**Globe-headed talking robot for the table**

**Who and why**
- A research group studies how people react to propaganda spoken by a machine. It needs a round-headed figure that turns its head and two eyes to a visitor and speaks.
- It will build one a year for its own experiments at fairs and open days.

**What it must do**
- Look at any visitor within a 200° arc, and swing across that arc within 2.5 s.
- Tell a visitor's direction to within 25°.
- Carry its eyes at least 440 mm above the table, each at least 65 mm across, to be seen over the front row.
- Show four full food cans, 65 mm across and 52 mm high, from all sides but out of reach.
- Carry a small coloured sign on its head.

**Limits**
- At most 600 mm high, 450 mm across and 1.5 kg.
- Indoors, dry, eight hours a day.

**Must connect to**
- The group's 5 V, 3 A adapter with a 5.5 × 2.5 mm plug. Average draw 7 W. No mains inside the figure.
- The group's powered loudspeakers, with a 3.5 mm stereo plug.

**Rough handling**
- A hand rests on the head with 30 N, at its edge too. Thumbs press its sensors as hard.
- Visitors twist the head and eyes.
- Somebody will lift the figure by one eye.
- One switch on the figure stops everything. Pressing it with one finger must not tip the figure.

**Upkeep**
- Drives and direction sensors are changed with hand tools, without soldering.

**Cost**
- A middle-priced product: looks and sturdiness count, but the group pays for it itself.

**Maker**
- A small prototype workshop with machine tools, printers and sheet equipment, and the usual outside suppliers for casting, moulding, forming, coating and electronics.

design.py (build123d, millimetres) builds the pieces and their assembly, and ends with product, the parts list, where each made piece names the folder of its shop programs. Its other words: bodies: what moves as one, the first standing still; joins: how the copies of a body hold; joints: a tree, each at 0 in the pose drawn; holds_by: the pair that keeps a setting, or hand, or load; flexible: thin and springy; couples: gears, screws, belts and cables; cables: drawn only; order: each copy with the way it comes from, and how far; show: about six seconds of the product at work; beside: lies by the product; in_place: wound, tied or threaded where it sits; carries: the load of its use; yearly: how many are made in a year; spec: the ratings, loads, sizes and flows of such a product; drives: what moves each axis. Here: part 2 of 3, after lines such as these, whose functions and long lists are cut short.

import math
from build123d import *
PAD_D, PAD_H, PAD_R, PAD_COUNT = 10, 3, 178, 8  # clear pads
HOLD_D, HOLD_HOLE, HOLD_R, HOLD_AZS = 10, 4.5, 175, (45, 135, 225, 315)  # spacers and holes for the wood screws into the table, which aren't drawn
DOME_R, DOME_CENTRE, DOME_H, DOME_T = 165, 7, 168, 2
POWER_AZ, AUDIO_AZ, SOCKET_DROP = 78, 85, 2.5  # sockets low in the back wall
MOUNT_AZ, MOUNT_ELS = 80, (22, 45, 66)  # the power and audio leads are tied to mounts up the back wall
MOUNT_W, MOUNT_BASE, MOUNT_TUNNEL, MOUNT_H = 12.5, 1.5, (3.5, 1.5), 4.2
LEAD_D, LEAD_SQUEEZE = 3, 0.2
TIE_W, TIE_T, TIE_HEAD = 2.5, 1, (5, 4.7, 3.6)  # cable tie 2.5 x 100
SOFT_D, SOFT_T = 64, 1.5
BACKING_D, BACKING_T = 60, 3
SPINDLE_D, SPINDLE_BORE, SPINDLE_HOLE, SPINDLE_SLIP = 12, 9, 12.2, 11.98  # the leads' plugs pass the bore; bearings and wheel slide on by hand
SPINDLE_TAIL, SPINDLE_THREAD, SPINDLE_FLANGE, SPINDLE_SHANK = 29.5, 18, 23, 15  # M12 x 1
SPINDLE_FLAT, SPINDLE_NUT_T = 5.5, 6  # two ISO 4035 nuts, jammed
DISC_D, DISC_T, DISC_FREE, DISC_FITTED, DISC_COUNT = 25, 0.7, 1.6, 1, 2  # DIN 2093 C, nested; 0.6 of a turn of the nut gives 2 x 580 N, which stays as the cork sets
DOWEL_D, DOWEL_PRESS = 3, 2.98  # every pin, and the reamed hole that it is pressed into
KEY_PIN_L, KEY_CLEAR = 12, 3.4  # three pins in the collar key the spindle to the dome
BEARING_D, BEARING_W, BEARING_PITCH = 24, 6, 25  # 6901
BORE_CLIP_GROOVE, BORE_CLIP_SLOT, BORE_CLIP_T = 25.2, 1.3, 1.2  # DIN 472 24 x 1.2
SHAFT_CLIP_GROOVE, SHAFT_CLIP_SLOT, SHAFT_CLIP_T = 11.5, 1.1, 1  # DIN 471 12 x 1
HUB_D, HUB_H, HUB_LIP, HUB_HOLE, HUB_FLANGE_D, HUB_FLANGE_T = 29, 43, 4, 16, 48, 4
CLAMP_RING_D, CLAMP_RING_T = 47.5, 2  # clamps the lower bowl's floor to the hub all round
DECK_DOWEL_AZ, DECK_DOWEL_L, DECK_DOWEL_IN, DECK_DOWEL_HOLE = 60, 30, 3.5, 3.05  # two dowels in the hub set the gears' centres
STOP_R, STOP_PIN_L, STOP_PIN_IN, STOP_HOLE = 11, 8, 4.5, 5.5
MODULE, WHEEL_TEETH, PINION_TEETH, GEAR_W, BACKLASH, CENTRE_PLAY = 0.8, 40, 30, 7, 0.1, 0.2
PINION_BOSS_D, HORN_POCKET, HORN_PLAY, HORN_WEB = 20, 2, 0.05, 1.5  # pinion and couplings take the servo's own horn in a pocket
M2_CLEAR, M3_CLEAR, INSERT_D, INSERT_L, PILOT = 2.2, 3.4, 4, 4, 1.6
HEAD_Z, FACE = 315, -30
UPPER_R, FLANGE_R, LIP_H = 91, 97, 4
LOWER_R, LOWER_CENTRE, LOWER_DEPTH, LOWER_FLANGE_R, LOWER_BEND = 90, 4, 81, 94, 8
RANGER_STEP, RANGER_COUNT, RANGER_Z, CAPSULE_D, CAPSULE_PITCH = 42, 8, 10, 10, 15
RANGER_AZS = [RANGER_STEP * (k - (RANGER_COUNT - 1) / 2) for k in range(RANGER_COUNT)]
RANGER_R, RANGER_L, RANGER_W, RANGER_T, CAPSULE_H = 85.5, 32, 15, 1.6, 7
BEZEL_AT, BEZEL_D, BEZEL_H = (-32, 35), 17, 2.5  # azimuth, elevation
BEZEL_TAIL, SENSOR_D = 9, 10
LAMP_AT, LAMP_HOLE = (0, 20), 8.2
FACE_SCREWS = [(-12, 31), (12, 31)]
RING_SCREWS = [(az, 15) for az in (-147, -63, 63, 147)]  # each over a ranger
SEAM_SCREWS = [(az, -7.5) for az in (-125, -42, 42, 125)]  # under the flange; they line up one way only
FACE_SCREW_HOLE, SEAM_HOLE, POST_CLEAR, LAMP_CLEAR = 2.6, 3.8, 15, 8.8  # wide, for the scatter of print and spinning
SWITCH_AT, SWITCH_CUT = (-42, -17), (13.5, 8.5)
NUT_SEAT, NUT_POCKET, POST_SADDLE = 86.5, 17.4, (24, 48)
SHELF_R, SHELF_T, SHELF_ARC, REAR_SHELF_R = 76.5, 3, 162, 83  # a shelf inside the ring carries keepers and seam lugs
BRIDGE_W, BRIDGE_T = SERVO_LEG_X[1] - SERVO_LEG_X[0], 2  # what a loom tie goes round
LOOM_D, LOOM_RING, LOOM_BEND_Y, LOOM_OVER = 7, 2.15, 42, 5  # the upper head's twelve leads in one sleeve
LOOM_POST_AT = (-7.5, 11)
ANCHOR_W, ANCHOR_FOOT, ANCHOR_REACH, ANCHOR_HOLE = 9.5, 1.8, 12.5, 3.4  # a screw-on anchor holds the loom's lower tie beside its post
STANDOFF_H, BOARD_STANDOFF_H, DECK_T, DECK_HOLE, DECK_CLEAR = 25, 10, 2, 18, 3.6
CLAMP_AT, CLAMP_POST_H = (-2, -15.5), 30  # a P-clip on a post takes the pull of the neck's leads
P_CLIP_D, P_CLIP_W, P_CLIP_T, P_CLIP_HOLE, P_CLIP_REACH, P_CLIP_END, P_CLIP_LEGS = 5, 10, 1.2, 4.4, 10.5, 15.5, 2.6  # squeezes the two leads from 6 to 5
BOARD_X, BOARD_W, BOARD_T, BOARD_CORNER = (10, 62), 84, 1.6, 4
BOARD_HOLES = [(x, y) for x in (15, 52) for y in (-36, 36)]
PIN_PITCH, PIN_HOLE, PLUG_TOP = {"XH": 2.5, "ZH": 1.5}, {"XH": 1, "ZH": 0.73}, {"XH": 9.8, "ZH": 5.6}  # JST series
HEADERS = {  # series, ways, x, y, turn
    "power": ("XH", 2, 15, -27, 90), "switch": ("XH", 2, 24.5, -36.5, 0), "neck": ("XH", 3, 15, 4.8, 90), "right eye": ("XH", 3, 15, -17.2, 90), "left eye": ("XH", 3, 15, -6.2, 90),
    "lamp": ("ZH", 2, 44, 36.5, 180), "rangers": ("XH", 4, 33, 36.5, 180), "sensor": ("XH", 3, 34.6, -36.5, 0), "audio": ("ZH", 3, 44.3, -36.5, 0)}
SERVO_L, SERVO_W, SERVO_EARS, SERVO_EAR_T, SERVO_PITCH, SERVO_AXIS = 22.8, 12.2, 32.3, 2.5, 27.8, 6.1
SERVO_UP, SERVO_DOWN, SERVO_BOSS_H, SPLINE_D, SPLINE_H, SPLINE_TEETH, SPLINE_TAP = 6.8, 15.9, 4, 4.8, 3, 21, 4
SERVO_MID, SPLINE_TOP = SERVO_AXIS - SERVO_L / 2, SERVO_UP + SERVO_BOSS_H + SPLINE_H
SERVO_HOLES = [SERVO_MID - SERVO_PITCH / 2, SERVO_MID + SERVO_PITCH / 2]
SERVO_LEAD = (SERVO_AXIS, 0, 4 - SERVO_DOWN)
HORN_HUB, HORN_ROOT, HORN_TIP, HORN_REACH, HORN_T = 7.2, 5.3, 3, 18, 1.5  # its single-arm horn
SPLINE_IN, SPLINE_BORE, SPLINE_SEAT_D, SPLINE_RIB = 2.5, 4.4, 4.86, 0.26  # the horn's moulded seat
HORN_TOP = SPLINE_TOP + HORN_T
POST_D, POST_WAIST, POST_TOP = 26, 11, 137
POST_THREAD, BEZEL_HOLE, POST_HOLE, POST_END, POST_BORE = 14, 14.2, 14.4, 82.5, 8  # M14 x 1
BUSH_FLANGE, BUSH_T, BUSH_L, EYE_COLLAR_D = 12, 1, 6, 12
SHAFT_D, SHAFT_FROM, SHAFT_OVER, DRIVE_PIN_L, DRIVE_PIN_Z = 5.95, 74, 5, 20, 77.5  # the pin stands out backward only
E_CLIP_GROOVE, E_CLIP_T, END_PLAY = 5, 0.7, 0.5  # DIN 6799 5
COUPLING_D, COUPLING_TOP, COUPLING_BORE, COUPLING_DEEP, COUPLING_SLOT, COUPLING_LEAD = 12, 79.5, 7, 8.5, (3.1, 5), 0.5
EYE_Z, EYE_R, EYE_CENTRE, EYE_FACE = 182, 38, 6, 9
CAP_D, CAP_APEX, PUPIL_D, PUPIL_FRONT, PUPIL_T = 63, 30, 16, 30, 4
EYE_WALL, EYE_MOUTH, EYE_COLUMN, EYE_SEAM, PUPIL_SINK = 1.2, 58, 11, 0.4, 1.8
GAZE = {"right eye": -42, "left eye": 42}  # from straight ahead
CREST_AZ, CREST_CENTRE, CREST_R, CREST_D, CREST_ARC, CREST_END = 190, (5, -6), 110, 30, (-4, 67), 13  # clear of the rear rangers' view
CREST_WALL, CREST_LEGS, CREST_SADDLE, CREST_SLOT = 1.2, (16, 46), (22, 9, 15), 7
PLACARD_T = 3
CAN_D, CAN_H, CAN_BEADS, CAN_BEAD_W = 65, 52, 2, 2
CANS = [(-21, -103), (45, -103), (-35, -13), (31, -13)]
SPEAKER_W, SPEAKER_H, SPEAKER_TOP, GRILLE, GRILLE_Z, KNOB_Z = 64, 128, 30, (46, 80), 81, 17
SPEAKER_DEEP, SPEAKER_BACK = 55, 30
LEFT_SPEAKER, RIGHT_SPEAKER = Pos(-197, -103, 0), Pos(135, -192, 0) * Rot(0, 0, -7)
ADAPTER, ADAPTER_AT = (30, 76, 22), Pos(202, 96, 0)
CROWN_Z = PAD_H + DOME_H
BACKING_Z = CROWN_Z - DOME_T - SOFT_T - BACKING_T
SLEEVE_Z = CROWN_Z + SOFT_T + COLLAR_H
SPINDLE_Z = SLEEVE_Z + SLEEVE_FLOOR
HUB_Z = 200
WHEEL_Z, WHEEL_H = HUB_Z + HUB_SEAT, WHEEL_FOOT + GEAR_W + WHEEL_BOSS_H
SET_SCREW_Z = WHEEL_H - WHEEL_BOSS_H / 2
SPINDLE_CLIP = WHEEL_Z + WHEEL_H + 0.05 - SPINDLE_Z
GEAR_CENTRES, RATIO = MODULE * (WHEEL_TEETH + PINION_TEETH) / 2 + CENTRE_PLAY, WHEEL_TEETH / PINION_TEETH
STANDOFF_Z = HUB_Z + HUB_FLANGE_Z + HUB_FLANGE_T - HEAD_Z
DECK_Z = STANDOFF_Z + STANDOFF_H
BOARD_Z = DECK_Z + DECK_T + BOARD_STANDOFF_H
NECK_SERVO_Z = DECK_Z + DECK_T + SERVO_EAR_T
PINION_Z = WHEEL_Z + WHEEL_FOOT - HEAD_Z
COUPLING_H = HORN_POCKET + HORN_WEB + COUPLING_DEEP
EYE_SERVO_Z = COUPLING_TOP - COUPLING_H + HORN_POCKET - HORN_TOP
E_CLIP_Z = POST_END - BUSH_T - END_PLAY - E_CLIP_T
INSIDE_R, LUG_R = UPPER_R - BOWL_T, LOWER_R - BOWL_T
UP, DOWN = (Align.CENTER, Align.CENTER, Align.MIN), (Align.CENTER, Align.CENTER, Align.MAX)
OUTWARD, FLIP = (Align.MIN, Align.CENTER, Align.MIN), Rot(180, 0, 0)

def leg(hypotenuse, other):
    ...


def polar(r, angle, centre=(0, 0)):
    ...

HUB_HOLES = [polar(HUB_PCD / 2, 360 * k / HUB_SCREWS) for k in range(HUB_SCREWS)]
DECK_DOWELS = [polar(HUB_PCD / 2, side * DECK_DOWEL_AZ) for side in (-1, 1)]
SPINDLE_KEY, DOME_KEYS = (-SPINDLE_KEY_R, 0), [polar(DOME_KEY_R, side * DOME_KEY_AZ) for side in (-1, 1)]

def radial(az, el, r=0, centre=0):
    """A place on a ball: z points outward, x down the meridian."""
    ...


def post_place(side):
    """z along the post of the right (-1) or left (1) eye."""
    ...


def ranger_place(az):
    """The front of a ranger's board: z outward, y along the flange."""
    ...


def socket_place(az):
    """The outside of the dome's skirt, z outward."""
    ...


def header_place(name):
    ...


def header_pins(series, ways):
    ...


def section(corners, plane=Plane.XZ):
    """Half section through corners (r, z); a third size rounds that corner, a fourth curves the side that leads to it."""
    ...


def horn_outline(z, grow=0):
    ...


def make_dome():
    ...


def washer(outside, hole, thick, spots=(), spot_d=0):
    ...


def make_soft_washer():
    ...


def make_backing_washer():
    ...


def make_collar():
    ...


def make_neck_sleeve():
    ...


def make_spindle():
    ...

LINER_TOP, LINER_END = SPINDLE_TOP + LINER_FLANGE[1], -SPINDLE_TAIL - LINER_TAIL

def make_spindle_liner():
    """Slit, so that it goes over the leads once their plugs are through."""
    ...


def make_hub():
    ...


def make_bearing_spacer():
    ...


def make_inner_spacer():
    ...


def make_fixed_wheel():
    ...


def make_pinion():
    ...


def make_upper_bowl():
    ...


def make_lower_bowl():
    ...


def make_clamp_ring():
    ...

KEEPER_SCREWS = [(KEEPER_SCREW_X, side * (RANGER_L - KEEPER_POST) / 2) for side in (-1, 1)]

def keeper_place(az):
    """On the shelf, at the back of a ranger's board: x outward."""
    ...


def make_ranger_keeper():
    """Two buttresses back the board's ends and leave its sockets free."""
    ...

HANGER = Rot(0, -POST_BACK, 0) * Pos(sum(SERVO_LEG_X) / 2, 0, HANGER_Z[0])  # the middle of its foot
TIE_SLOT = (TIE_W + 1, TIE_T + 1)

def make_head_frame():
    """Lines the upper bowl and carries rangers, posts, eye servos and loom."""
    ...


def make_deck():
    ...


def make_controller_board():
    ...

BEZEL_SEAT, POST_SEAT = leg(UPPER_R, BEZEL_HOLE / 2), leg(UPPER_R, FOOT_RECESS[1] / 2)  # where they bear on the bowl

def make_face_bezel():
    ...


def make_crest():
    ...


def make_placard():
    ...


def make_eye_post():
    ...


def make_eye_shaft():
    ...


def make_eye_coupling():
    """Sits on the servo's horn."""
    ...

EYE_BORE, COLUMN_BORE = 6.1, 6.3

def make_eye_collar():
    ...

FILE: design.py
GAZE_PLANE = Plane(origin=(0, 0, 0), x_dir=(0, 1, 0), z_dir=(0, 0, -1))  # sections about the line of sight, x


def make_eye_bowl():
    inner = EYE_R - EYE_WALL
    with BuildPart() as bowl:
        revolve(section([(0, EYE_CENTRE - EYE_R), (EYE_R, EYE_CENTRE, 0, -EYE_R), (EYE_R, EYE_FACE, 2.5), (EYE_MOUTH / 2, EYE_FACE), (EYE_MOUTH / 2, EYE_FACE - 2),
                         (inner - 1, EYE_FACE - 2), (inner, EYE_CENTRE - 0.5), (0, EYE_CENTRE - inner, 0, inner)], GAZE_PLANE), Axis.X)
        with Locations((0, 0, -EYE_R)):  # column on the shaft
            Cylinder(EYE_COLUMN / 2, EYE_R + SHAFT_OVER + 2, align=UP)
        with Locations(radial(0, 0)):
            Cylinder(4, EYE_COLUMN / 2 + 1, align=UP)
        with BuildSketch(Plane.XZ):  # web from the column to the back
            with Locations((EYE_CENTRE, 0)):
                Circle(inner + EYE_WALL / 2)
            with Locations((-EYE_R, -EYE_R + 2)):
                Rectangle(EYE_R - 4, EYE_R + 2, align=(Align.MIN, Align.MIN), mode=Mode.INTERSECT)
        extrude(amount=EYE_WALL / 2, both=True)
        with Locations((0, 0, -EYE_R)):
            Cylinder(COLUMN_BORE / 2, EYE_R + SHAFT_OVER + 0.5, align=UP, mode=Mode.SUBTRACT)
        with Locations(radial(0, 0)):
            Cylinder(1.6, EYE_COLUMN, align=UP, mode=Mode.SUBTRACT)
    return bowl.part


def make_eye_cap():
    rim, seat = EYE_FACE + EYE_SEAM, PUPIL_FRONT - PUPIL_T
    ball = (CAP_D**2 / 4 + (CAP_APEX - rim) ** 2) / (2 * (CAP_APEX - rim))
    at = lambda r, inset=0: (r, CAP_APEX - ball + leg(ball - inset, r))
    spigot = EYE_MOUTH / 2 - 0.3
    with BuildPart() as cap:
        revolve(section([(1.6, EYE_COLUMN / 2 + 1), (3.5, EYE_COLUMN / 2 + 1), (3.5, seat - EYE_WALL, 2), (PUPIL_D / 2 + 2, seat - EYE_WALL), at(PUPIL_D / 2 + 3, EYE_WALL),
                         (*at(spigot - EYE_WALL, EYE_WALL), 0, ball - EYE_WALL), (spigot - EYE_WALL, rim - 3), (spigot - 0.5, rim - 3), (spigot, rim - 2.5), (spigot, rim), (CAP_D / 2, rim),
                         (*at(PUPIL_D / 2 + 0.2), 0, -ball), (PUPIL_D / 2 + 0.2, seat), (1.6, seat)], GAZE_PLANE), Axis.X)
    return cap.part


PUPIL_OUTSIDE = [(PUPIL_D / 2, 0), (PUPIL_D / 2, PUPIL_T, 0.8), (PUPIL_D / 2 - 1.5, PUPIL_T)]
PUPIL_SINK_D = 7


def make_pupil():
    with BuildPart() as pupil:
        revolve(section([(0, 0), *PUPIL_OUTSIDE, (0, PUPIL_T)]), Axis.Z)
        with Locations((0, 0, PUPIL_T)):
            CounterBoreHole(1.6, PUPIL_SINK_D / 2, PUPIL_SINK)
    return pupil.part


# ======== Standard parts
def button_screw(length):
    """ISO 7380, M3."""
    with BuildPart() as screw:
        revolve(section([(0, -length), (1.15, -length), (1.5, 0.36 - length), (1.5, 0), (2.85, 0), (2.85, 0.25), (1.15, 1.65, 0, -3), (0, 1.65)]), Axis.Z)
        with BuildSketch(Plane.XY.offset(1.65)):
            RegularPolygon(1, 6, major_radius=False)
        extrude(amount=-1.1, mode=Mode.SUBTRACT)
    return screw.part


def pan_screw(length, head, tip):
    """2 mm, with a cross recess; tip is the radius and length of its point."""
    with BuildPart() as screw:
        revolve(section([(0, -length), (tip[0], -length), (1, tip[1] - length), (1, 0), (head / 2, 0), (head / 2, 1.6, 0.8), (0, 1.6)]), Axis.Z)
        with Locations((0, 0, 1.6)):
            Box(2, 0.45, 0.9, align=DOWN, mode=Mode.SUBTRACT)
            Box(0.45, 2, 0.9, align=DOWN, mode=Mode.SUBTRACT)
    return screw.part


SET_SCREW_L = 5


def make_set_screw():
    with BuildPart() as screw:
        Cylinder(1.5, SET_SCREW_L, align=DOWN)
        chamfer(screw.edges().sort_by(Axis.Z)[0], 0.35)
        with BuildSketch():
            RegularPolygon(0.75, 6, major_radius=False)
        extrude(amount=-1.9, mode=Mode.SUBTRACT)
    return screw.part


def make_insert():
    with BuildPart() as insert:
        Cylinder(INSERT_D / 2, INSERT_L, align=DOWN)
        Hole(1.5)
    return insert.part


def dowel(length):
    """ISO 2338."""
    with BuildPart() as pin:
        Cylinder(DOWEL_D / 2, length, align=UP)
        chamfer(pin.edges().filter_by(GeomType.CIRCLE), DOWEL_D / 10)
    return pin.part


def make_drive_pin():
    """ISO 8734, with its lead at the bottom."""
    with BuildPart() as pin:
        revolve(section([(0, 0), (DOWEL_D / 2 - 0.13, 0), (DOWEL_D / 2, 0.5), (DOWEL_D / 2, DRIVE_PIN_L, 0.24), (0, DRIVE_PIN_L)]), Axis.Z)
    return pin.part


def make_disc_spring():
    """As fitted: the nested springs' inner edge lies on the nut, their rim on the backing washer."""
    with BuildPart() as spring:
        revolve(section([(SPINDLE_HOLE / 2, 0), (DISC_D / 2, DISC_FITTED - DISC_T), (DISC_D / 2, DISC_FITTED), (SPINDLE_HOLE / 2, DISC_T)]), Axis.Z)
    return spring.part


def nut(d, flats, thick):
    with BuildPart() as hexagon:
        Cylinder(0.58 * flats, thick, align=UP)
        chamfer(hexagon.edges().sort_by(Axis.Z)[-1], 0.05 * flats)
        with BuildSketch():
            RegularPolygon(flats / 2, 6, major_radius=False)
        extrude(amount=thick, mode=Mode.INTERSECT)
        Hole(d / 2)
    return hexagon.part


def standoff(length):
    with BuildPart() as pillar:
        Cylinder(3, length, align=UP)
        chamfer(pillar.edges().filter_by(GeomType.CIRCLE), 0.2)
        Hole(1.5)
    return pillar.part


def make_p_clip():
    """The leads run along y; the screw is toward +x."""
    loop, bend = (P_CLIP_D + P_CLIP_T) / 2, 1 + P_CLIP_T / 2
    middle, upper = loop + P_CLIP_T / 2, P_CLIP_LEGS - P_CLIP_T / 2
    fall = math.degrees(math.asin((middle - upper - bend) / (loop + bend)))
    knee = polar(loop + bend, fall)[0]
    with BuildPart() as band:
        with BuildLine(Plane.XZ) as path:
            Line((P_CLIP_END, P_CLIP_T / 2), (0, P_CLIP_T / 2))
            CenterArc((0, middle), loop, -90, -270 - fall)
            CenterArc((knee, upper + bend), bend, 180 - fall, 90 + fall)
            Line((knee, upper), (P_CLIP_END, upper))
        with BuildSketch(Plane(origin=(P_CLIP_END, 0, P_CLIP_T / 2), x_dir=(0, 1, 0), z_dir=(-1, 0, 0))):
            Rectangle(P_CLIP_W, P_CLIP_T)
        sweep(path=path.line)
        with Locations((P_CLIP_REACH, 0, P_CLIP_LEGS)):
            Hole(P_CLIP_HOLE / 2)
        fillet(band.edges().filter_by(Axis.Z).group_by(Axis.X)[-1], 0.4 * P_CLIP_W)
    return band.part


def make_bearing_inner():
    with BuildPart() as ring:
        Cylinder(7.9, BEARING_W, align=UP)
        with Locations((0, 0, BEARING_W), FLIP):
            CounterSinkHole(SPINDLE_D / 2, SPINDLE_D / 2 + 0.3, counter_sink_angle=90)
    return ring.part


def make_bearing_outer():
    with BuildPart() as ring:
        Cylinder(BEARING_D / 2, BEARING_W, align=UP)
        chamfer(ring.edges().filter_by(GeomType.CIRCLE), 0.3)
        with Locations((0, 0, BEARING_W), FLIP):  # the shields lie below the ring's faces
            CounterBoreHole(8, 10.5, 0.3)
    return ring.part


def make_bore_circlip():
    outer = BORE_CLIP_GROOVE / 2
    with BuildPart() as clip:
        with BuildSketch():
            Circle(outer)
            with Locations((0, -0.5)):
                Circle(outer - 2.1, mode=Mode.SUBTRACT)
            with Locations((-4.6, -9.2), (4.6, -9.2)):
                Circle(2)
                Circle(1, mode=Mode.SUBTRACT)
            Rectangle(5.2, 2 * outer, align=(Align.CENTER, Align.MAX), mode=Mode.SUBTRACT)
        extrude(amount=BORE_CLIP_T)
    return clip.part


def make_shaft_circlip():
    inner = SHAFT_CLIP_GROOVE / 2
    with BuildPart() as clip:
        with BuildSketch():
            with Locations((0, 0.36)):
                Circle(inner + 1.44)
            with Locations((-3.3, -6.5), (3.3, -6.5)):
                Circle(1.8)
                Circle(0.85, mode=Mode.SUBTRACT)
            Circle(inner, mode=Mode.SUBTRACT)
            Rectangle(3.3, 2 * SPINDLE_D, align=(Align.CENTER, Align.MAX), mode=Mode.SUBTRACT)
        extrude(amount=SHAFT_CLIP_T)
    return clip.part


def make_e_clip():
    with BuildPart() as clip:
        with BuildSketch():
            Circle(5.5)
            Circle(E_CLIP_GROOVE / 2, mode=Mode.SUBTRACT)
            Polygon((0, -2.05), (2, -2.05), (6, -3), (6, 3), (2, 2.05), (0, 2.05), align=None, mode=Mode.SUBTRACT)
        extrude(amount=E_CLIP_T)
    return clip.part


def make_bush():
    with BuildPart() as bush:
        revolve(section([(3, BUSH_T - BUSH_L), (POST_BORE / 2 - 0.3, BUSH_T - BUSH_L), (POST_BORE / 2, BUSH_T - BUSH_L + 0.5), (POST_BORE / 2, 0),
                         (BUSH_FLANGE / 2, 0), (BUSH_FLANGE / 2, BUSH_T, 0.2), (3.3, BUSH_T), (3, BUSH_T - 0.3)]), Axis.Z)
    return bush.part


def make_pad():
    with BuildPart() as pad:
        Cone(PAD_D / 2 - 0.8, PAD_D / 2, PAD_H, align=DOWN)
    return pad.part


# ======== Bought units
def make_servo_case():
    with BuildPart() as case:
        with BuildSketch(Plane.XY.offset(-SERVO_DOWN)):
            with Locations((SERVO_MID, 0)):
                RectangleRounded(SERVO_L, SERVO_W, 0.6)
        extrude(amount=SERVO_UP + SERVO_DOWN)
        with BuildSketch():
            with Locations((SERVO_MID, 0)):
                RectangleRounded(SERVO_EARS, SERVO_W, 1)
            with Locations(*[(x, 0) for x in SERVO_HOLES]):
                Circle(1, mode=Mode.SUBTRACT)
        extrude(amount=SERVO_EAR_T)
        for x, d in ((0, 11.6), (-6.6, 5.6)):  # gear covers
            with Locations((x, 0, SERVO_UP)):
                Cylinder(d / 2, SERVO_BOSS_H, align=UP)
        with Locations((0, 0, SERVO_UP + SERVO_BOSS_H)):
            Hole(SPLINE_D / 2 + 0.05, 2)
        with Locations(SERVO_LEAD):
            Box(3, 3.9, 2.2, mode=Mode.SUBTRACT)
    return case.part


def make_servo_output():
    with BuildPart() as output:
        with Locations((0, 0, SPLINE_TOP)):
            Cylinder(SPLINE_D / 2, SPLINE_H + 2, align=DOWN)
            with Locations((0, 0, 0.2 - SPLINE_H / 2)):
                with PolarLocations(SPLINE_D / 2, SPLINE_TEETH):
                    Box(0.48, 0.3, SPLINE_H - 0.4, mode=Mode.SUBTRACT)
            Hole(1, SPLINE_TAP)
    return output.part


def make_servo_horn():
    """A rib stands in each groove of the output's spline."""
    rib = [(SPLINE_SEAT_D, -SPLINE_RIB), (SPLINE_BORE, -SPLINE_RIB), (SPLINE_BORE, SPLINE_RIB), (SPLINE_SEAT_D, SPLINE_RIB)]
    with BuildPart() as horn:
        with Locations((0, 0, HORN_TOP)):
            Cylinder(HORN_HUB / 2, HORN_T + SPLINE_IN, align=DOWN, rotation=(0, 0, 180))
        extrude(horn_outline(SPLINE_TOP), HORN_T)
        with BuildSketch(Plane.XY.offset(SPLINE_TOP)):
            Polygon(*[polar(math.hypot(x, y) / 2, math.degrees(math.atan2(y, x)) + 360 * k / SPLINE_TEETH) for k in range(SPLINE_TEETH) for x, y in rib], align=None)
        extrude(amount=-SPLINE_IN, mode=Mode.SUBTRACT)
        with Locations((0, 0, HORN_TOP)):
            Hole(M2_CLEAR / 2, HORN_T)
    return horn.part


RANGER_PORT = (7, 3)  # each bus socket's place along the board, and its height; socket and plug are one block


def make_ranger_board():
    with BuildPart() as board:
        Box(RANGER_W, RANGER_L, RANGER_T, align=DOWN)
        with GridLocations(0, CAPSULE_PITCH, 1, 2):  # the dark mesh in each capsule
            Cylinder(CAPSULE_D / 2 - 1.5, CAPSULE_H - 0.8, align=UP)
        with Locations(*[(0, side * RANGER_PORT[0], -RANGER_T) for side in (-1, 1)]):
            Box(4, 7, RANGER_PORT[1], align=DOWN)
    return board.part


def make_ranger_capsules():
    with BuildPart() as capsules:
        with GridLocations(0, CAPSULE_PITCH, 1, 2):
            Cylinder(CAPSULE_D / 2, CAPSULE_H, align=UP)
            fillet(capsules.edges().group_by(Axis.Z)[-1], 0.5)
            Hole(CAPSULE_D / 2 - 1.5)
    return capsules.part


SENSOR_BACK, SENSOR_CAN, LAMP_BACK = 7, (8.2, 4.6), 12


def make_sensor_lens():
    r = SENSOR_D / 2 - 0.1
    with BuildPart() as lens:
        revolve(section([(0, 0), (r + 0.55, 0), (r, 0.55), (r, BEZEL_TAIL + 1), (0, BEZEL_TAIL + 4.5, 0, -5.3)]), Axis.Z)
        Cylinder(SENSOR_CAN[0] / 2, SENSOR_CAN[1], align=UP, mode=Mode.SUBTRACT)  # it sits on the detector's can
    return lens.part


def make_sensor_board():
    with BuildPart() as board:
        Cylinder(6.2, 1.2, align=DOWN)
        Box(4, 8, SENSOR_BACK, align=DOWN)
        Cylinder(SENSOR_CAN[0] / 2, SENSOR_CAN[1], align=UP)
    return board.part


def make_speech_lamp():
    with BuildPart() as lamp:
        revolve(section([(0, -LAMP_BACK), (4, -LAMP_BACK), (4, 0), (4.6, 0), (4.6, 0.6), (3.4, 1.6), (2.5, 1.6), (2.5, 0.6), (0, 2.2, 0, -2.8)]), Axis.Z)
    return lamp.part


ROCKER_RIM, ROCKER_DEEP, ROCKER_TABS, ROCKER_TILT = 1.5, 10.5, (0, 5), 11


def make_switch_housing():
    with BuildPart() as housing:
        Box(15, 10.5, ROCKER_RIM, align=UP)
        fillet(housing.edges().filter_by(Axis.Z), 1)
        chamfer(housing.faces().sort_by(Axis.Z)[-1].edges(), 0.5)
        Box(SWITCH_CUT[0] - 0.3, SWITCH_CUT[1] - 0.3, ROCKER_DEEP, align=DOWN)
        with BuildSketch(Plane.XZ):  # snap wedges
            end = SWITCH_CUT[0] / 2 - 0.2
            Polygon((end, -0.8), (end + 0.75, -2.4), (end, -6.8), align=None)
            mirror(about=Plane.YZ)
        extrude(amount=1.9, both=True)
        with Locations((0, 0, -4)):
            Box(SWITCH_CUT[0] - 2.3, SWITCH_CUT[1] - 1.7, 8, align=UP, mode=Mode.SUBTRACT)
        with Locations(Location((0, 0, ROCKER_RIM / 2), (90, 0, 0))):
            Cylinder(0.65, SWITCH_CUT[1] - 0.8, mode=Mode.SUBTRACT)
        with Locations(*[(x, 0, -ROCKER_DEEP) for x in ROCKER_TABS]):
            Box(0.8, 2.8, 6, align=DOWN)
    return housing.part


def make_switch_rocker():
    r, slope = SWITCH_CUT[0] / 2 - 1.3, math.tan(math.radians(ROCKER_TILT))
    with BuildPart() as level:
        with BuildSketch(Plane.XZ):
            Circle(r)
            Polygon((0, 1.05), (r, 1.05 + r * slope), (r, -2), (-r, -2), (-r, 1.05 + r * slope), align=None, mode=Mode.INTERSECT)
        extrude(amount=SWITCH_CUT[1] / 2 - 1, both=True)
        Cylinder(0.6, SWITCH_CUT[1] - 0.9, rotation=(90, 0, 0))
    with BuildPart() as rocker:  # switched off
        with Locations(Location((0, 0, ROCKER_RIM / 2), (0, -ROCKER_TILT, 0))):
            add(level.part)
    return rocker.part


def header(ways):
    """JST XH, upright; two slots in one wall key the plug."""
    pins = header_pins("XH", ways)
    long = 2 * pins[-1][0] + 4.9
    with BuildPart() as socket:
        with Locations((0, PLUG_OFF, 0)):
            Box(long, 5.75, 7, align=UP)
            with Locations((0, 0, 2)):
                Box(long - 1.7, 4.1, 5, align=UP, mode=Mode.SUBTRACT)
        with Locations((pins[0][0], 2, 3.5), (pins[-1][0], 2, 3.5)):
            Box(1.4, 1.2, 4, align=UP, mode=Mode.SUBTRACT)
        with Locations(*pins):
            Cylinder(0.4, 3.4, align=DOWN)
    return socket.part


PLUG_OFF, PLUG_GRIP = -0.5, 0.06


def plug(ways):
    pins, top = header_pins("XH", ways), PLUG_TOP["XH"]
    long = 2 * pins[-1][0] + 4.9
    with BuildPart() as housing:
        with Locations((0, PLUG_OFF, 2)):
            Box(long - 1.7, 4.1 + PLUG_GRIP, top - 2, align=UP)
        with Locations((0, PLUG_OFF, top)):
            Box(long, 4.1, 1, align=DOWN)
        with Locations((pins[0][0], 1.8, 3.7), (pins[-1][0], 1.8, 3.7)):
            Box(1, 0.8, 4, align=UP)
    return housing.part


def small_header(ways):
    """JST ZH, upright; a slot in one wall keys the plug."""
    pins = header_pins("ZH", ways)
    long = 2 * pins[-1][0] + 3
    with BuildPart() as socket:
        with Locations((0, PLUG_OFF, 0)):
            Box(long, 3.5, 4.5, align=UP)
            with Locations((0, 0, 1.5)):
                Box(long - 1.2, 2.3, 3, align=UP, mode=Mode.SUBTRACT)
        with Locations((0, 1, 2.5)):
            Box(1.2, 1, 2, align=UP, mode=Mode.SUBTRACT)
        with Locations(*pins):
            Cylinder(0.25, 2.7, align=DOWN)
    return socket.part


def small_plug(ways):
    long, top = 2 * header_pins("ZH", ways)[-1][0] + 3, PLUG_TOP["ZH"]
    with BuildPart() as housing:
        with Locations((0, PLUG_OFF, 1.5)):
            Box(long - 1.2, 2.3 + PLUG_GRIP, top - 1.5, align=UP)
        with Locations((0, PLUG_OFF, top)):
            Box(long, 2.3, 0.8, align=DOWN)
        with Locations((0, 0.8, 2.7)):
            Box(0.8, 0.6, 2, align=UP)
    return housing.part


POWER_NECK, POWER_TAGS = 14, 4.5


def make_power_socket():
    with BuildPart() as socket:
        revolve(section([(0, -POWER_NECK), (6, -POWER_NECK), (6, 0), (6.9, 0), (6.9, 1.5), (6.4, 2), (2.75, 2), (2.75, -8), (0, -8)]), Axis.Z)
        with Locations(*[(0, y, -POWER_NECK) for y in (-4, 0, 4)]):
            Box(2.2, 0.4, POWER_TAGS, align=DOWN)
    return socket.part


def cord_plug(pin, pin_l, grip, grip_l):
    with BuildPart() as body:
        revolve(section([(0, -pin_l), (pin / 2 - 0.3, -pin_l), (pin / 2, 0.3 - pin_l), (pin / 2, 0), (grip / 2, 0), (grip / 2, 0.65 * grip_l, 2), (2.3, grip_l), (0, grip_l)]), Axis.Z)
    return body.part


def make_audio_socket():
    with BuildPart() as socket:
        with Locations((0, -0.75, 0)):
            Box(9, 10.5, 10, align=DOWN)
        chamfer(socket.edges().filter_by(Axis.Z), 0.5)
        Cylinder(3, 4.5, align=UP)
        with Locations((0, 0, 4.5)):
            Hole(1.75, 14)
        with Locations((-2.8, 3.6, -10), (2.8, 3.6, -10), (0, -5.4, -10)):
            Box(1.2, 0.3, 3.5, align=DOWN)
    return socket.part


LEAD_PAIR = (2 * LEAD_D - LEAD_SQUEEZE, LEAD_D - LEAD_SQUEEZE)  # the two leads side by side, as a tie draws them in


def make_tie_mount():
    """The leads lie on its bridge, along x; the tie passes under it."""
    inside = DOME_R - DOME_T
    with BuildPart() as mount:
        Box(MOUNT_W, MOUNT_W, MOUNT_BASE, align=DOWN)
        Box(MOUNT_TUNNEL[0] + 4, LEAD_PAIR[0], MOUNT_H, align=DOWN)
        with Locations((0, 0, -MOUNT_BASE)):
            Box(MOUNT_TUNNEL[0], MOUNT_W, MOUNT_TUNNEL[1], align=DOWN, mode=Mode.SUBTRACT)
        with Locations((0, 0, -inside)):
            Sphere(inside, rotation=(90, 0, 0), mode=Mode.INTERSECT)
    return mount.part


def cable_tie(wide, thick, bridge, bridge_w):
    """Drawn tight round a bridge above z = 0 and a bundle below it, which runs along y; the tail is cut flush."""
    with BuildPart() as tie:
        with BuildSketch(Plane.XZ):
            for grow, mode in ((TIE_T, Mode.ADD), (0, Mode.SUBTRACT)):
                x, top, r = wide / 2 + grow, bridge + grow, thick / 2 + grow
                with BuildLine():
                    Polyline((-x, -thick / 2), (-bridge_w / 2 - grow, top), (bridge_w / 2 + grow, top), (x, -thick / 2))
                    RadiusArc((x, -thick / 2), (x - r, -thick - grow), r)
                    RadiusArc((r - x, -thick - grow), (-x, -thick / 2), r)
                    if wide > thick:
                        Line((x - r, -thick - grow), (r - x, -thick - grow))
                make_face(mode=mode)
        extrude(amount=TIE_W / 2, both=True)
        with Locations((0, 0, -thick)):
            Box(*TIE_HEAD, align=DOWN)
        with Locations((0, 0, -thick - TIE_T)):  # the pawl's slot, with the tail in it
            Box(TIE_HEAD[0], TIE_W + 0.6, 2 * TIE_T, align=DOWN, mode=Mode.SUBTRACT)
            Box(TIE_HEAD[0], TIE_W, TIE_T, align=DOWN)
    return tie.part


def make_tie_anchor():
    """Screwed down at the origin; the tie goes round the raised bar at its far end."""
    bar = ANCHOR_REACH - BRIDGE_W / 2
    with BuildPart() as anchor:
        with BuildSketch():
            Circle(ANCHOR_W / 2)
            Rectangle(bar + BRIDGE_W, ANCHOR_W, align=(Align.MIN, Align.CENTER))
            Circle(ANCHOR_HOLE / 2, mode=Mode.SUBTRACT)
        extrude(amount=ANCHOR_FOOT)
        with Locations((bar - TIE_SLOT[1] - 2, 0, ANCHOR_FOOT)):
            Box(TIE_SLOT[1] + 2 + BRIDGE_W, ANCHOR_W, BRIDGE_T, align=OUTWARD)
        with Locations((bar - TIE_SLOT[1], 0, 0)):
            Box(TIE_SLOT[1] + BRIDGE_W, TIE_SLOT[0], ANCHOR_FOOT, align=OUTWARD, mode=Mode.SUBTRACT)
            Box(TIE_SLOT[1], TIE_SLOT[0], ANCHOR_FOOT + BRIDGE_T, align=OUTWARD, mode=Mode.SUBTRACT)
    return anchor.part


def make_can():
    r = CAN_D / 2
    lid = [(r, 2.5), (r, 0, 0.5), (r - 1.3, 0, 0.5), (r - 1.6, 3), *[(r - step - dr, 3 - dz) for step in (4, 9, 14) for dr, dz in ((0, 0), (1.2, 0.8), (2.4, 0))], (0, 3)]
    with BuildPart() as can:
        revolve(section([*lid[::-1], (r - 0.8, 3), (r - 0.8, CAN_H - 3), *[(c[0], CAN_H - c[1], *c[2:]) for c in lid]]), Axis.Z)
    return can.part


def make_can_label():
    """It lies over the beads that are rolled into the can's wall."""
    r, high = CAN_D / 2 - 0.5, CAN_H - 6
    beads = [corner for k in range(1, CAN_BEADS + 1) for corner in ((r, k * high / (CAN_BEADS + 1) - CAN_BEAD_W / 2), (r, k * high / (CAN_BEADS + 1) + CAN_BEAD_W / 2, 0, -1.4))]
    with BuildPart() as label:
        revolve(section([(r - 0.3, 0), (r, 0), *beads, (r, high), (r - 0.3, high)]), Axis.Z)
    return label.part


def speaker_case(knobs):
    with BuildPart() as case:
        with BuildSketch():
            Polygon((-SPEAKER_W / 2, 0), (SPEAKER_W / 2, 0), (SPEAKER_BACK / 2, SPEAKER_DEEP), (-SPEAKER_BACK / 2, SPEAKER_DEEP), align=None)
        extrude(amount=SPEAKER_H)
        with BuildSketch(Plane.YZ):
            Polygon((0, 0), (SPEAKER_DEEP, 0), (SPEAKER_DEEP, SPEAKER_H / 3), (SPEAKER_TOP, SPEAKER_H), (0, SPEAKER_H), align=None)
        extrude(amount=SPEAKER_W, both=True, mode=Mode.INTERSECT)
        fillet(case.edges(), 1.2)
        with BuildSketch(Plane.XZ):
            with Locations((0, GRILLE_Z)):
                Ellipse(GRILLE[0] / 2, GRILLE[1] / 2)
            with Locations((0, 2 * KNOB_Z - 3)):
                Rectangle(SPEAKER_W, 0.8)
        extrude(amount=-1, mode=Mode.SUBTRACT)
        for x, d in knobs:
            with Locations(Pos(x, 0, KNOB_Z) * Rot(90, 0, 0)):
                Cone(d / 2, d / 2 - 0.5, d / 2, align=UP)
    return case.part


def make_speaker_grille():
    with BuildPart() as grille:
        with BuildSketch(Plane.XZ.offset(-1)):
            with Locations((0, GRILLE_Z)):
                Ellipse(GRILLE[0] / 2 - 0.1, GRILLE[1] / 2 - 0.1)
        extrude(amount=2)
    return grille.part


def make_power_adapter():
    with BuildPart() as adapter:
        Box(*ADAPTER, align=UP)
        fillet(adapter.edges(), 3)
        with Locations(Pos(0, ADAPTER[1] / 2, ADAPTER[2] / 2) * Rot(-90, 0, 0)):
            Cone(3.8, 2.5, 8, align=UP)
    return adapter.part


# ======== Places
HEAD = Pos(0, 0, HEAD_Z) * Rot(0, 0, FACE)
NECK = Rot(0, 0, FACE)
DOME = Pos(0, 0, PAD_H)
BOARD = HEAD * Pos(0, 0, BOARD_Z)
NECK_SERVO = HEAD * Pos(-GEAR_CENTRES, 0, NECK_SERVO_Z) * Rot(0, 0, 90) * FLIP
PINION = HEAD * Pos(-GEAR_CENTRES, 0, PINION_Z) * Rot(0, 0, 180 / PINION_TEETH)
POSTS = [HEAD * post_place(side) for side in (-1, 1)]
SHAFTS = [post * Rot(0, 0, gaze) for post, gaze in zip(POSTS, GAZE.values())]
EYES = [shaft * Pos(0, 0, EYE_Z) for shaft in SHAFTS]
EYE_SERVOS = [post * Pos(0, 0, EYE_SERVO_Z) for post in POSTS]
SPLINES = [PINION * Pos(0, 0, NECK_SERVO_Z - PINION_Z) * FLIP, *[shaft * Pos(0, 0, EYE_SERVO_Z) for shaft in SHAFTS]]
CLAMP_POST = HEAD * Pos(*CLAMP_AT, DECK_Z + DECK_T)
CLAMP = CLAMP_POST * Rot(0, 0, 90) * Pos(-P_CLIP_REACH, 0, CLAMP_POST_H)
LOOM_POST = HEAD * Pos(*LOOM_POST_AT, DECK_Z + DECK_T)
ANCHOR = LOOM_POST * Pos(0, 0, CLAMP_POST_H)
LOOM_TIES = [HEAD * HANGER, ANCHOR * Pos(ANCHOR_REACH, 0, ANCHOR_FOOT + BRIDGE_T) * FLIP]
RANGERS = [HEAD * ranger_place(az) for az in RANGER_AZS]
KEEPERS = [HEAD * keeper_place(az) for az in RANGER_AZS]
BEZEL = HEAD * radial(*BEZEL_AT)
LAMP = HEAD * radial(*LAMP_AT)
LAMP_SEAT = leg(UPPER_R, LAMP_HOLE / 2)
CREST = HEAD * Rot(0, 0, CREST_AZ)
SEAMS = [HEAD * radial(*at, 0, LOWER_CENTRE) for at in SEAM_SCREWS]
SWITCH = HEAD * radial(*SWITCH_AT, leg(LOWER_R, SWITCH_CUT[1] / 2), LOWER_CENTRE)
POWER, AUDIO = DOME * socket_place(POWER_AZ), DOME * socket_place(AUDIO_AZ)
POWER_SEAT, AUDIO_SEAT = -DOME_T - 0.22, -DOME_T - 0.12  # the corners of nut and body bear on the hollow wall
MOUNTS = [DOME * radial(MOUNT_AZ, el, DOME_R - DOME_T, DOME_CENTRE) for el in MOUNT_ELS]
PORTS = {name: BOARD * header_place(name) for name in HEADERS}
KINDS = {("XH", 2): "Two-way", ("XH", 3): "Three-way", ("XH", 4): "Four-way", ("ZH", 2): "Small two-way", ("ZH", 3): "Small three-way"}
BY_KIND = {kind: [PORTS[name] for name in HEADERS if HEADERS[name][:2] == kind] for kind in KINDS}


def lift(height):
    return Pos(0, 0, height)


if __name__ == "__main__":
    short_screw, long_screw, pupil_screw, key_pin, deck_dowel = button_screw(6), button_screw(12), button_screw(30), dowel(KEY_PIN_L), dowel(DECK_DOWEL_L)
    servo_screw, tapping_screw, servo_horn = pan_screw(6, 4, (0.75, 0.24)), pan_screw(8, 3.8, (0.2, 1.6)), make_servo_horn()
    servo_case, servo_output, insert, bush, pad = make_servo_case(), make_servo_output(), make_insert(), make_bush(), make_pad()
    keeper, clamp_post, clamp_washer, tie_mount = make_ranger_keeper(), standoff(CLAMP_POST_H), washer(7, 3.2, 0.5), make_tie_mount()
    lead_tie = cable_tie(*LEAD_PAIR, MOUNT_H - MOUNT_BASE - MOUNT_TUNNEL[1], LEAD_PAIR[0])
    clamp_seats = [CLAMP_POST * lift(CLAMP_POST_H + P_CLIP_LEGS), ANCHOR * lift(ANCHOR_FOOT)]
    loom_tie = cable_tie(LOOM_D, LOOM_D, BRIDGE_T, BRIDGE_W + 0.8)
    soft_washer, inner_ring, outer_ring, spindle_nut = make_soft_washer(), make_bearing_inner(), make_bearing_outer(), nut(SPINDLE_D, 18, SPINDLE_NUT_T)
    disc_spring, hold_spacer = make_disc_spring(), washer(HOLD_D, HOLD_HOLE, PAD_H)
    deck_standoff, board_standoff, post_nut = standoff(STANDOFF_H), standoff(BOARD_STANDOFF_H), nut(POST_THREAD, 17, 2.5)
    post, shaft, coupling, eye_collar, eye_bowl, eye_cap, pupil = make_eye_post(), make_eye_shaft(), make_eye_coupling(), make_eye_collar(), make_eye_bowl(), make_eye_cap(), make_pupil()
    e_clip, drive_pin, ranger_board, ranger_capsules = make_e_clip(), make_drive_pin(), make_ranger_board(), make_ranger_capsules()
    can, can_label, grille = make_can(), make_can_label(), make_speaker_grille()
    headers, plugs = {ways: header(ways) for ways in (2, 3, 4)}, {ways: plug(ways) for ways in (2, 3, 4)}
    bearings = [lift(HUB_Z + HUB_LIP + k * BEARING_PITCH) for k in (0, 1)]
    crest_legs = [CREST * radial(0, el) for el in CREST_LEGS]
    assembly = Compound(children=[
        DOME * make_dome(),  # Dome-1
        *[DOME * Pos(*polar(PAD_R, 360 * (k + 0.5) / PAD_COUNT)) * pad for k in range(PAD_COUNT)],  # Rim pad
        *[DOME * Pos(*polar(HOLD_R, az), -PAD_H) * hold_spacer for az in HOLD_AZS],  # Screw spacer
        *[NECK * lift(height) * soft_washer for height in (CROWN_Z, BACKING_Z + BACKING_T)],  # Soft washer
        NECK * lift(BACKING_Z) * make_backing_washer(),  # Backing washer-1
        *[lift(BACKING_Z - DISC_FITTED - k * DISC_T) * disc_spring for k in range(DISC_COUNT)],  # Disc spring
        *[lift(BACKING_Z - DISC_FITTED - (DISC_COUNT - 1) * DISC_T - k * SPINDLE_NUT_T) * FLIP * spindle_nut for k in (0, 1)],  # Spindle nut
        NECK * lift(CROWN_Z + SOFT_T) * make_collar(),  # Collar-1

        *[NECK * Pos(*at) * key_pin for at in [(*SPINDLE_KEY, CROWN_Z + SOFT_T), *[(x, y, SLEEVE_Z - KEY_PIN_L) for x, y in DOME_KEYS]]],  # Key pin
        NECK * lift(SLEEVE_Z) * make_neck_sleeve(),  # Neck sleeve-1
        NECK * lift(SPINDLE_Z) * make_spindle(),  # Spindle-1
        NECK * lift(SPINDLE_Z) * make_spindle_liner(),  # Spindle liner-1
        *[place * inner_ring for place in bearings],  # Bearing inner ring
        *[place * outer_ring for place in bearings],  # Bearing outer ring
        lift(HUB_Z + HUB_LIP + BEARING_W) * make_bearing_spacer(),  # Bearing spacer-1
        lift(HUB_Z + HUB_LIP + BEARING_W) * make_inner_spacer(),  # Inner spacer-1
        lift(HUB_Z + HUB_LIP - BORE_CLIP_T) * make_bore_circlip(),  # Bore circlip-1
        NECK * lift(HUB_Z) * make_hub(),  # Hub-1
        NECK * Pos(STOP_R, 0, HUB_Z + HUB_H - STOP_PIN_IN) * dowel(STOP_PIN_L),  # Stop pin-1
        *[HEAD * Pos(x, y, STANDOFF_Z - DECK_DOWEL_IN) * deck_dowel for x, y in DECK_DOWELS],  # Deck dowel
        NECK * lift(WHEEL_Z) * make_fixed_wheel(),  # Fixed wheel-1
        NECK * radial(180, 0, SPINDLE_FLAT + SET_SCREW_L, WHEEL_Z + SET_SCREW_Z) * make_set_screw(),  # Set screw-1
        lift(SPINDLE_Z + SPINDLE_CLIP) * make_shaft_circlip(),  # Shaft circlip-1
        HEAD * make_lower_bowl(),  # Lower bowl-1
        HEAD * lift(-LOWER_DEPTH - CLAMP_RING_T) * make_clamp_ring(),  # Clamp ring-1
        *[HEAD * Pos(x, y, -LOWER_DEPTH - CLAMP_RING_T) * FLIP * long_screw for x, y in HUB_HOLES],  # Hub screw
        *[HEAD * Pos(x, y, STANDOFF_Z) * deck_standoff for x, y in HUB_HOLES],  # Deck standoff
        HEAD * lift(DECK_Z) * make_deck(),  # Deck-1
        *[HEAD * Pos(x, y, DECK_Z + DECK_T) * short_screw for x, y in HUB_HOLES],  # Deck screw
        *[HEAD * Pos(x, y, DECK_Z + DECK_T) * board_standoff for x, y in BOARD_HOLES],  # Board standoff
        *[HEAD * Pos(x, y, DECK_Z) * FLIP * short_screw for x, y in (*BOARD_HOLES, CLAMP_AT, LOOM_POST_AT)],  # Standoff screw
        *[place * clamp_post for place in (CLAMP_POST, LOOM_POST)],  # Clamp post
        CLAMP * make_p_clip(),  # P-clip-1
        ANCHOR * make_tie_anchor(),  # Tie anchor-1
        *[place * clamp_washer for place in clamp_seats],  # Clamp washer
        *[place * lift(0.5) * long_screw for place in clamp_seats],  # Clamp screw
        *[BOARD * Pos(x, y, BOARD_T) * short_screw for x, y in BOARD_HOLES],  # Board screw
        BOARD * make_controller_board(),  # Controller board-1
        *[place * headers[2] for place in BY_KIND["XH", 2]],  # Two-way header
        *[place * headers[3] for place in BY_KIND["XH", 3]],  # Three-way header
        *[place * headers[4] for place in BY_KIND["XH", 4]],  # Four-way header
        PORTS["lamp"] * small_header(2),  # Small two-way header-1
        PORTS["audio"] * small_header(3),  # Small three-way header-1
        *[place * plugs[2] for place in BY_KIND["XH", 2]],  # Two-way plug
        *[place * plugs[3] for place in BY_KIND["XH", 3]],  # Three-way plug
        *[place * plugs[4] for place in BY_KIND["XH", 4]],  # Four-way plug
        PORTS["lamp"] * small_plug(2),  # Small two-way plug-1
        PORTS["audio"] * small_plug(3),  # Small three-way plug-1
        *[place * servo_case for place in (NECK_SERVO, *EYE_SERVOS)],  # Servo case
        *[place * servo_output for place in SPLINES],  # Servo output
        *[place * servo_horn for place in SPLINES],  # Servo horn
        *[NECK_SERVO * Pos(x, 0, 0) * FLIP * servo_screw for x in SERVO_HOLES],  # Neck servo screw
        *[place * lift(HORN_TOP + HORN_WEB) * servo_screw for place in SPLINES],  # Spline screw
        PINION * make_pinion(),  # Pinion-1
        SWITCH * make_switch_housing(),  # Switch housing-1
        SWITCH * make_switch_rocker(),  # Switch rocker-1
        HEAD * make_upper_bowl(),  # Upper bowl-1
        HEAD * make_head_frame(),  # Head frame-1
        *[place * lift(LUG_R - 0.1) * insert for place in SEAMS],  # Seam insert
        *[place * lift(leg(LOWER_R, SEAM_HOLE / 2)) * short_screw for place in SEAMS],  # Seam screw
        HEAD * lift(INSIDE_R - 0.1) * insert,  # Crown insert-1
        HEAD * lift(leg(UPPER_R, M3_CLEAR / 2)) * short_screw,  # Crown screw-1
        *[HEAD * radial(*at, leg(UPPER_R, FACE_SCREW_HOLE / 2)) * tapping_screw for at in FACE_SCREWS + RING_SCREWS],  # Face screw
        *[place * ranger_board for place in RANGERS],  # Ranger board
        *[place * ranger_capsules for place in RANGERS],  # Ranger capsules
        *[place * keeper for place in KEEPERS],  # Ranger keeper
        *[place * Pos(x, y, -SHELF_T) * FLIP * tapping_screw for place in KEEPERS for x, y in KEEPER_SCREWS],  # Keeper screw
        *[place * loom_tie for place in LOOM_TIES],  # Loom tie
        BEZEL * lift(BEZEL_SEAT) * make_face_bezel(),  # Face bezel-1
        BEZEL * lift(NUT_SEAT) * FLIP * post_nut,  # Bezel nut-1
        BEZEL * lift(BEZEL_SEAT - BEZEL_TAIL) * make_sensor_lens(),  # Sensor lens-1
        BEZEL * lift(BEZEL_SEAT - BEZEL_TAIL) * make_sensor_board(),  # Sensor board-1
        LAMP * lift(LAMP_SEAT) * make_speech_lamp(),  # Speech lamp-1
        LAMP * lift(NUT_SEAT) * FLIP * nut(8, 10, 2),  # Lamp nut-1
        CREST * make_crest(),  # Crest-1
        *[place * lift(UPPER_R + 0.1) * FLIP * insert for place in crest_legs],  # Crest insert
        *[place * lift(leg(INSIDE_R, 2.85)) * FLIP * short_screw for place in crest_legs],  # Crest screw
        CREST * Pos(0, PLACARD_T / 2, 0) * Rot(90, 0, 0) * make_placard(),  # Placard-1
        *[place * post for place in POSTS],  # Eye post
        *[place * lift(NUT_SEAT) * FLIP * post_nut for place in POSTS],  # Post nut
        *[place * end * bush for place in POSTS for end in (lift(POST_TOP), lift(POST_END) * FLIP)],  # Bush
        *[place * shaft for place in SHAFTS],  # Eye shaft
        *[place * lift(E_CLIP_Z) * e_clip for place in SHAFTS],  # E-clip
        *[place * radial(180, 0, -SHAFT_D / 2, DRIVE_PIN_Z) * drive_pin for place in SHAFTS],  # Drive pin
        *[place * lift(COUPLING_TOP - COUPLING_H) * coupling for place in SHAFTS],  # Eye coupling
        *[place * Pos(x, 0, 0) * FLIP * tapping_screw for place in EYE_SERVOS for x in SERVO_HOLES],  # Eye servo screw
        *[place * lift(POST_TOP + BUSH_T) * eye_collar for place in SHAFTS],  # Eye collar
        *[place * eye_bowl for place in EYES],  # Eye bowl
        *[place * eye_cap for place in EYES],  # Eye cap
        *[place * radial(0, 0, PUPIL_FRONT - PUPIL_T) * pupil for place in EYES],  # Pupil
        *[place * radial(0, 0, PUPIL_FRONT - PUPIL_SINK) * pupil_screw for place in EYES],  # Pupil screw
        POWER * make_power_socket(),  # Power socket-1
        POWER * lift(POWER_SEAT) * Rot(0, 0, 90) * FLIP * nut(12, 14, 4.3),  # Power socket nut-1
        POWER * lift(2) * cord_plug(5.5, 9.5, 9, 24),  # Power plug-1
        AUDIO * lift(AUDIO_SEAT) * make_audio_socket(),  # Audio socket-1
        AUDIO * nut(6, 8, 1.8),  # Audio socket nut-1
        AUDIO * lift(AUDIO_SEAT + 4.5) * cord_plug(3.5, 13.9, 7, 22),  # Audio plug-1
        *[place * tie_mount for place in MOUNTS],  # Tie mount
        *[place * lift(-MOUNT_H) * Rot(0, 0, 90) * lead_tie for place in MOUNTS],  # Lead tie
        *[Pos(x, y, 0) * can for x, y in CANS],  # Can
        *[Pos(x, y, 3) * can_label for x, y in CANS],  # Can label
        LEFT_SPEAKER * speaker_case([(-4, 9), (18, 6)]),  # Left loudspeaker-1
        RIGHT_SPEAKER * speaker_case([]),  # Right loudspeaker-1
        LEFT_SPEAKER * grille,  # Left grille-1
        RIGHT_SPEAKER * grille,  # Right grille-1
        ADAPTER_AT * make_power_adapter(),  # Power adapter-1
    ])


# ======== Product
def point(place, x=0, y=0, height=0):
    return [round(v, 3) for v in (place * Pos(x, y, height)).position]


def way(place, x=0, y=0, height=1):
    return [round(v, 5) for v in ((place * Pos(x, y, height)).position - place.position).normalized()]


def made(folder, material, finish):
    return {"folder": folder, "material": material, "finish": finish}


def fine_thread(d, start, end):
    return {"male": True, "d": d, "pitch": 1, "from": [0, 0, start], "to": [0, 0, end]}


def unit(name, material, finish, grams, *threads):
    """A bought unit; each thread is (male, diameter, pitch, from, to) along its z."""
    listed = [{"male": male, "d": d, "pitch": pitch, "from": [0, 0, a], "to": [0, 0, b]} for male, d, pitch, a, b in threads]
    return {"bought": name, "material": material, "finish": finish, "grams": grams, **({"threads": listed} if listed else {})}


def copies(name, *numbers):
    return [f"{name}-{n}" for n in numbers]


def every(name, count):
    return copies(name, *range(1, count + 1))


def put(names, side=(0, 0, 1), travel=30):
    return {"put": [names] if isinstance(names, str) else names, "from": list(side), "travel": travel}


def group(name, first, *steps):
    return {"group": name, "steps": [{"put": [first] if isinstance(first, str) else first}, *steps]}


def back(direction):
    return [-v for v in direction]


def scaled(direction, length):
    return [v * length for v in direction]


def eye_units(n):
    """Built on the bench: the post with its bushes, the shaft with clip and pin, and the centred servo with horn and coupling."""
    up, behind = way(POSTS[n - 1]), way(EYES[n - 1], -1, 0, 0)
    return [
        group(f"stalk {n}", f"Eye post-{n}", put(f"Bush-{2 * n - 1}", up, 10), put(f"Bush-{2 * n}", back(up), 10)),
        group(f"eye shaft {n}", f"Eye shaft-{n}", put(f"E-clip-{n}", behind, 12), put(f"Drive pin-{n}", behind, 8)),
        group(f"eye servo {n}", [f"Servo case-{n + 1}", f"Servo output-{n + 1}"], put(f"Servo horn-{n + 1}", up, 5), put(f"Eye coupling-{n}", up, 5), put(f"Spline screw-{n + 1}", up, 18))]


def eye_steps(n):
    """The post is screwed in by hand from outside, the shaft comes from inside, and the eye goes onto it."""
    up, gaze = way(POSTS[n - 1]), way(EYES[n - 1], 1, 0, 0)
    return [put(f"@stalk {n}", up, 25), put(f"@eye shaft {n}", back(up), 210), put(f"Eye collar-{n}", up, 55), put(f"Eye bowl-{n}", up, 50),
            put(f"Eye cap-{n}", gaze, 10), put(f"Pupil-{n}", gaze, 6), put(f"Pupil screw-{n}", gaze, 35)]


def along(body, place, *spots):
    """Cable points (x, y, z, heading x, y, z) in a place's own axes."""
    return [[body, point(place, *s[:3]), way(place, *s[3:])] for s in spots]


def into(name, rise=7, pin=0):
    """A lead's last stretch, down into its plug."""
    top = PLUG_TOP[HEADERS[name][0]]
    return along("head", PORTS[name], (pin, PLUG_OFF, top + rise, 0, 0, -1), (pin, PLUG_OFF, top, 0, 0, -1))


def cable(d, finish, *stretches):
    return {"d": d, "finish": finish, "through": [spot for stretch in stretches for spot in stretch]}


def wires(colours, outlet, name, rise, *spots):
    """Single wires side by side, from an outlet (along its z) through spots in the head to the pins of a plug."""
    pitch = PIN_PITCH[HEADERS[name][0]]
    return [cable(WIRE, f"{colour} rubber", along("head", outlet, (0, pin / pitch * WIRE, 0, 0, 0, 1)), along("head", HEAD * Pos(0, pin / pitch * 1.75, 0), *spots), into(name, rise, pin))
            for colour, (pin, _) in zip(colours, header_pins(*HEADERS[name][:2]))]


def riser(side):
    """Through the ties up the dome's back wall, and up the spindle's liner beside the other lead."""
    y, under, mouth = side * LEAD_D / 2, Rot(0, 0, MOUNT_AZ), SPINDLE_Z + LINER_END
    return [*[spot for mount in MOUNTS for spot in along("base", mount, *[(x, y, -MOUNT_H - LEAD_D / 2, -1, 0, 0) for x in (TIE_W, -TIE_W)])],
            *along("base", under, (36, y, mouth + 1, -1, 0, -0.9), (12, y, mouth - 12, -1, 0, 0), (0, y, mouth, 0, 0, 1), (0, y, SPINDLE_Z + LINER_TOP, 0, 0, 1))]


def neck_loop(side):
    """A slack bow from the spindle to the P-clip takes the head's turn."""
    grip = (P_CLIP_D / 2 + P_CLIP_T) + side * P_CLIP_D / 4
    return [*along("head", HEAD, (-11 - side, 2 - side * 2, -23 - side, -1, 0.1, 1), (-34 + side, -12, -11 + side, -0.1, -1, 0), (-23 + side, -25, -13 + side * 1.5, 1, -0.3, -0.3)),
            *along("head", CLAMP, (0, P_CLIP_W, grip, 0, -1, 0), (0, -P_CLIP_W / 2, grip, 0, -1, 0))]


LOOM_ENDS = [(HEAD.inverse() * place * lift(-LOOM_D / 2)).position for place in LOOM_TIES]  # in its ties
LOOM_DROP = LOOM_ENDS[0] - LOOM_ENDS[1]
LOOM_R = math.hypot(LOOM_DROP.X, LOOM_DROP.Z) / 2
LOOM = HEAD * Pos(LOOM_ENDS[0].X, LOOM_BEND_Y, LOOM_ENDS[0].Z) * Rot(0, math.degrees(math.atan2(LOOM_DROP.X, LOOM_DROP.Z)), 0) * lift(-LOOM_R)  # the centre of its bend
LOOM_WIRES = {"right eye": (8, 9, 10), "left eye": (0, 1, 2), "lamp": (3, 4), "sensor": (5, 6, 7)}  # their places round the rangers' cable


def loom(across=0, outward=0):
    """A U on its side, from the frame's tie to the deck's; it opens as the upper head is lifted, and is too short to reach the seam or the gears."""
    r, start, end = LOOM_R + outward, LOOM_ENDS[0].Y - LOOM_OVER - LOOM_BEND_Y, LOOM_ENDS[1].Y - LOOM_OVER - LOOM_BEND_Y
    bend = [(across, *polar(r, angle), 0, *polar(1, angle - 90)) for angle in (90, 45, 0, -45, -90)]
    return along("head", LOOM, (across, start, r, 0, 1, 0), *bend, (across, end, -r, 0, -1, 0))


def loom_wires(colours, outlet, name, before, after):
    """Single wires from an outlet (along its z), through spots in the head and the loom, to the pins of a plug."""
    pitch, count = PIN_PITCH[HEADERS[name][0]], sum(map(len, LOOM_WIRES.values()))
    return [cable(WIRE, f"{colour} rubber", along("head", outlet, (0, pin / pitch * WIRE, 0, 0, 0, 1)), along("head", HEAD * lift(pin / pitch * WIRE), *before),
                  loom(*polar(LOOM_RING, 360 * k / count)), along("head", HEAD * lift(pin / pitch * WIRE), *after), into(name, 5, pin))
            for colour, k, (pin, _) in zip(colours, LOOM_WIRES[name], header_pins(*HEADERS[name][:2]))]


def round_brim(r, *azimuths):
    turn = 1 if azimuths[-1] > azimuths[0] else -1
    return [spot for az in azimuths for spot in along("base", Rot(0, 0, az), (r, 0, TWIN / 2 + 0.2, 0, turn, 0))]


AL, POM = "aluminium 6061-T6", "acetal (POM)"
SERVO = "hobby servo micro 13 g, metal gears, 0.18 N m"
RANGER = "ultrasonic ranger module 32 x 15, two 10 mm capsules, I2C, 5 V 15 mA"
SENSOR = "passive infrared motion sensor module, 10 mm lens, 5 V"
ROCKER = "rectangular rocker switch 15 x 10.5, cut-out 13.5 x 8.5, 1-pole, 3 A, operating force 3 N"
CAN = "food can 65 x 52, full, with paper label"
LEFT_BOX, RIGHT_BOX = "powered computer loudspeaker 2 x 3 W, with its own supply", "computer loudspeaker 3 W 4 ohm, second box of the pair"
NUT_14 = unit("thin panel nut M14x1, hexagon 17, 2.5 thick, brass", "brass", "nickel", 2.3, (False, POST_THREAD, 1, 0, 2.5))
PIN_AMPS = {"XH": 3, "ZH": 1}
HEADER_COPIES = [copy for kind, word in KINDS.items() for copy in every(f"{word} header", len(BY_KIND[kind]))]
PLUG_COPIES = [name.replace("header", "plug") for name in HEADER_COPIES]
EYE_PARTS = ("Eye shaft", "E-clip", "Drive pin", "Eye coupling", "Eye collar", "Eye bowl", "Eye cap", "Pupil", "Pupil screw")
HEAD_PARTS = {
    "Hub": 1, "Bearing outer ring": 2, "Bearing spacer": 1, "Bore circlip": 1, "Stop pin": 1, "Deck dowel": 2, "Lower bowl": 1, "Clamp ring": 1, "Hub screw": 3, "Deck standoff": 3, "Deck": 1, "Deck screw": 3,
    "Clamp post": 2, "P-clip": 1, "Clamp washer": 2, "Clamp screw": 2, "Tie anchor": 1, "Loom tie": 2, "Ranger keeper": RANGER_COUNT, "Keeper screw": 2 * RANGER_COUNT,
    "Board standoff": 4, "Standoff screw": 6, "Board screw": 4, "Controller board": 1, "Servo case": 3, "Neck servo screw": 2, "Switch housing": 1, "Upper bowl": 1, "Head frame": 1,
    "Seam insert": 4, "Seam screw": 4, "Crown insert": 1, "Crown screw": 1, "Face screw": len(FACE_SCREWS + RING_SCREWS), "Ranger board": RANGER_COUNT, "Ranger capsules": RANGER_COUNT, "Face bezel": 1, "Bezel nut": 1,
    "Sensor lens": 1, "Sensor board": 1, "Speech lamp": 1, "Lamp nut": 1, "Crest": 1, "Crest insert": 2, "Crest screw": 2, "Placard": 1, "Eye post": 2, "Post nut": 2, "Bush": 4, "Eye servo screw": 4}
HEAD_RANGE, EYE_RANGE, SERVO_STALL = 60, 60, 0.18
WIRE, TWIN, SERVO_WIRES = 1.2, 1.6, ("orange", "red", "brown")
ABOVE, BELOW = (0, 0, 1), (0, 0, -1)

product = {
    "name": "Talking table robot",
    "yearly": 1,
    "pieces": {
        "Dome": made("dome", "acrylic", "clear"),
        "Soft washer": made("soft_washer", "cork", "#a07c4c"),
        "Backing washer": made("backing_washer", "aluminium 5052-H32", "aluminium"),
        "Collar": made("collar", AL, "#4c3826 anodised"),
        "Neck sleeve": made("neck_sleeve", AL, "chrome"),
        "Spindle": {**made("spindle", "free-cutting steel 11SMnPb30", "blackened steel"), "threads": [fine_thread(SPINDLE_D, -SPINDLE_TAIL, SPINDLE_THREAD - SPINDLE_TAIL)]},
        "Spindle liner": made("spindle_liner", "PA12", "white plastic"),
        "Hub": made("hub", AL, "aluminium"),
        "Bearing spacer": made("bearing_spacer", AL, "aluminium"),
        "Inner spacer": made("inner_spacer", AL, "aluminium"),
        "Fixed wheel": made("fixed_wheel", AL, "aluminium"),
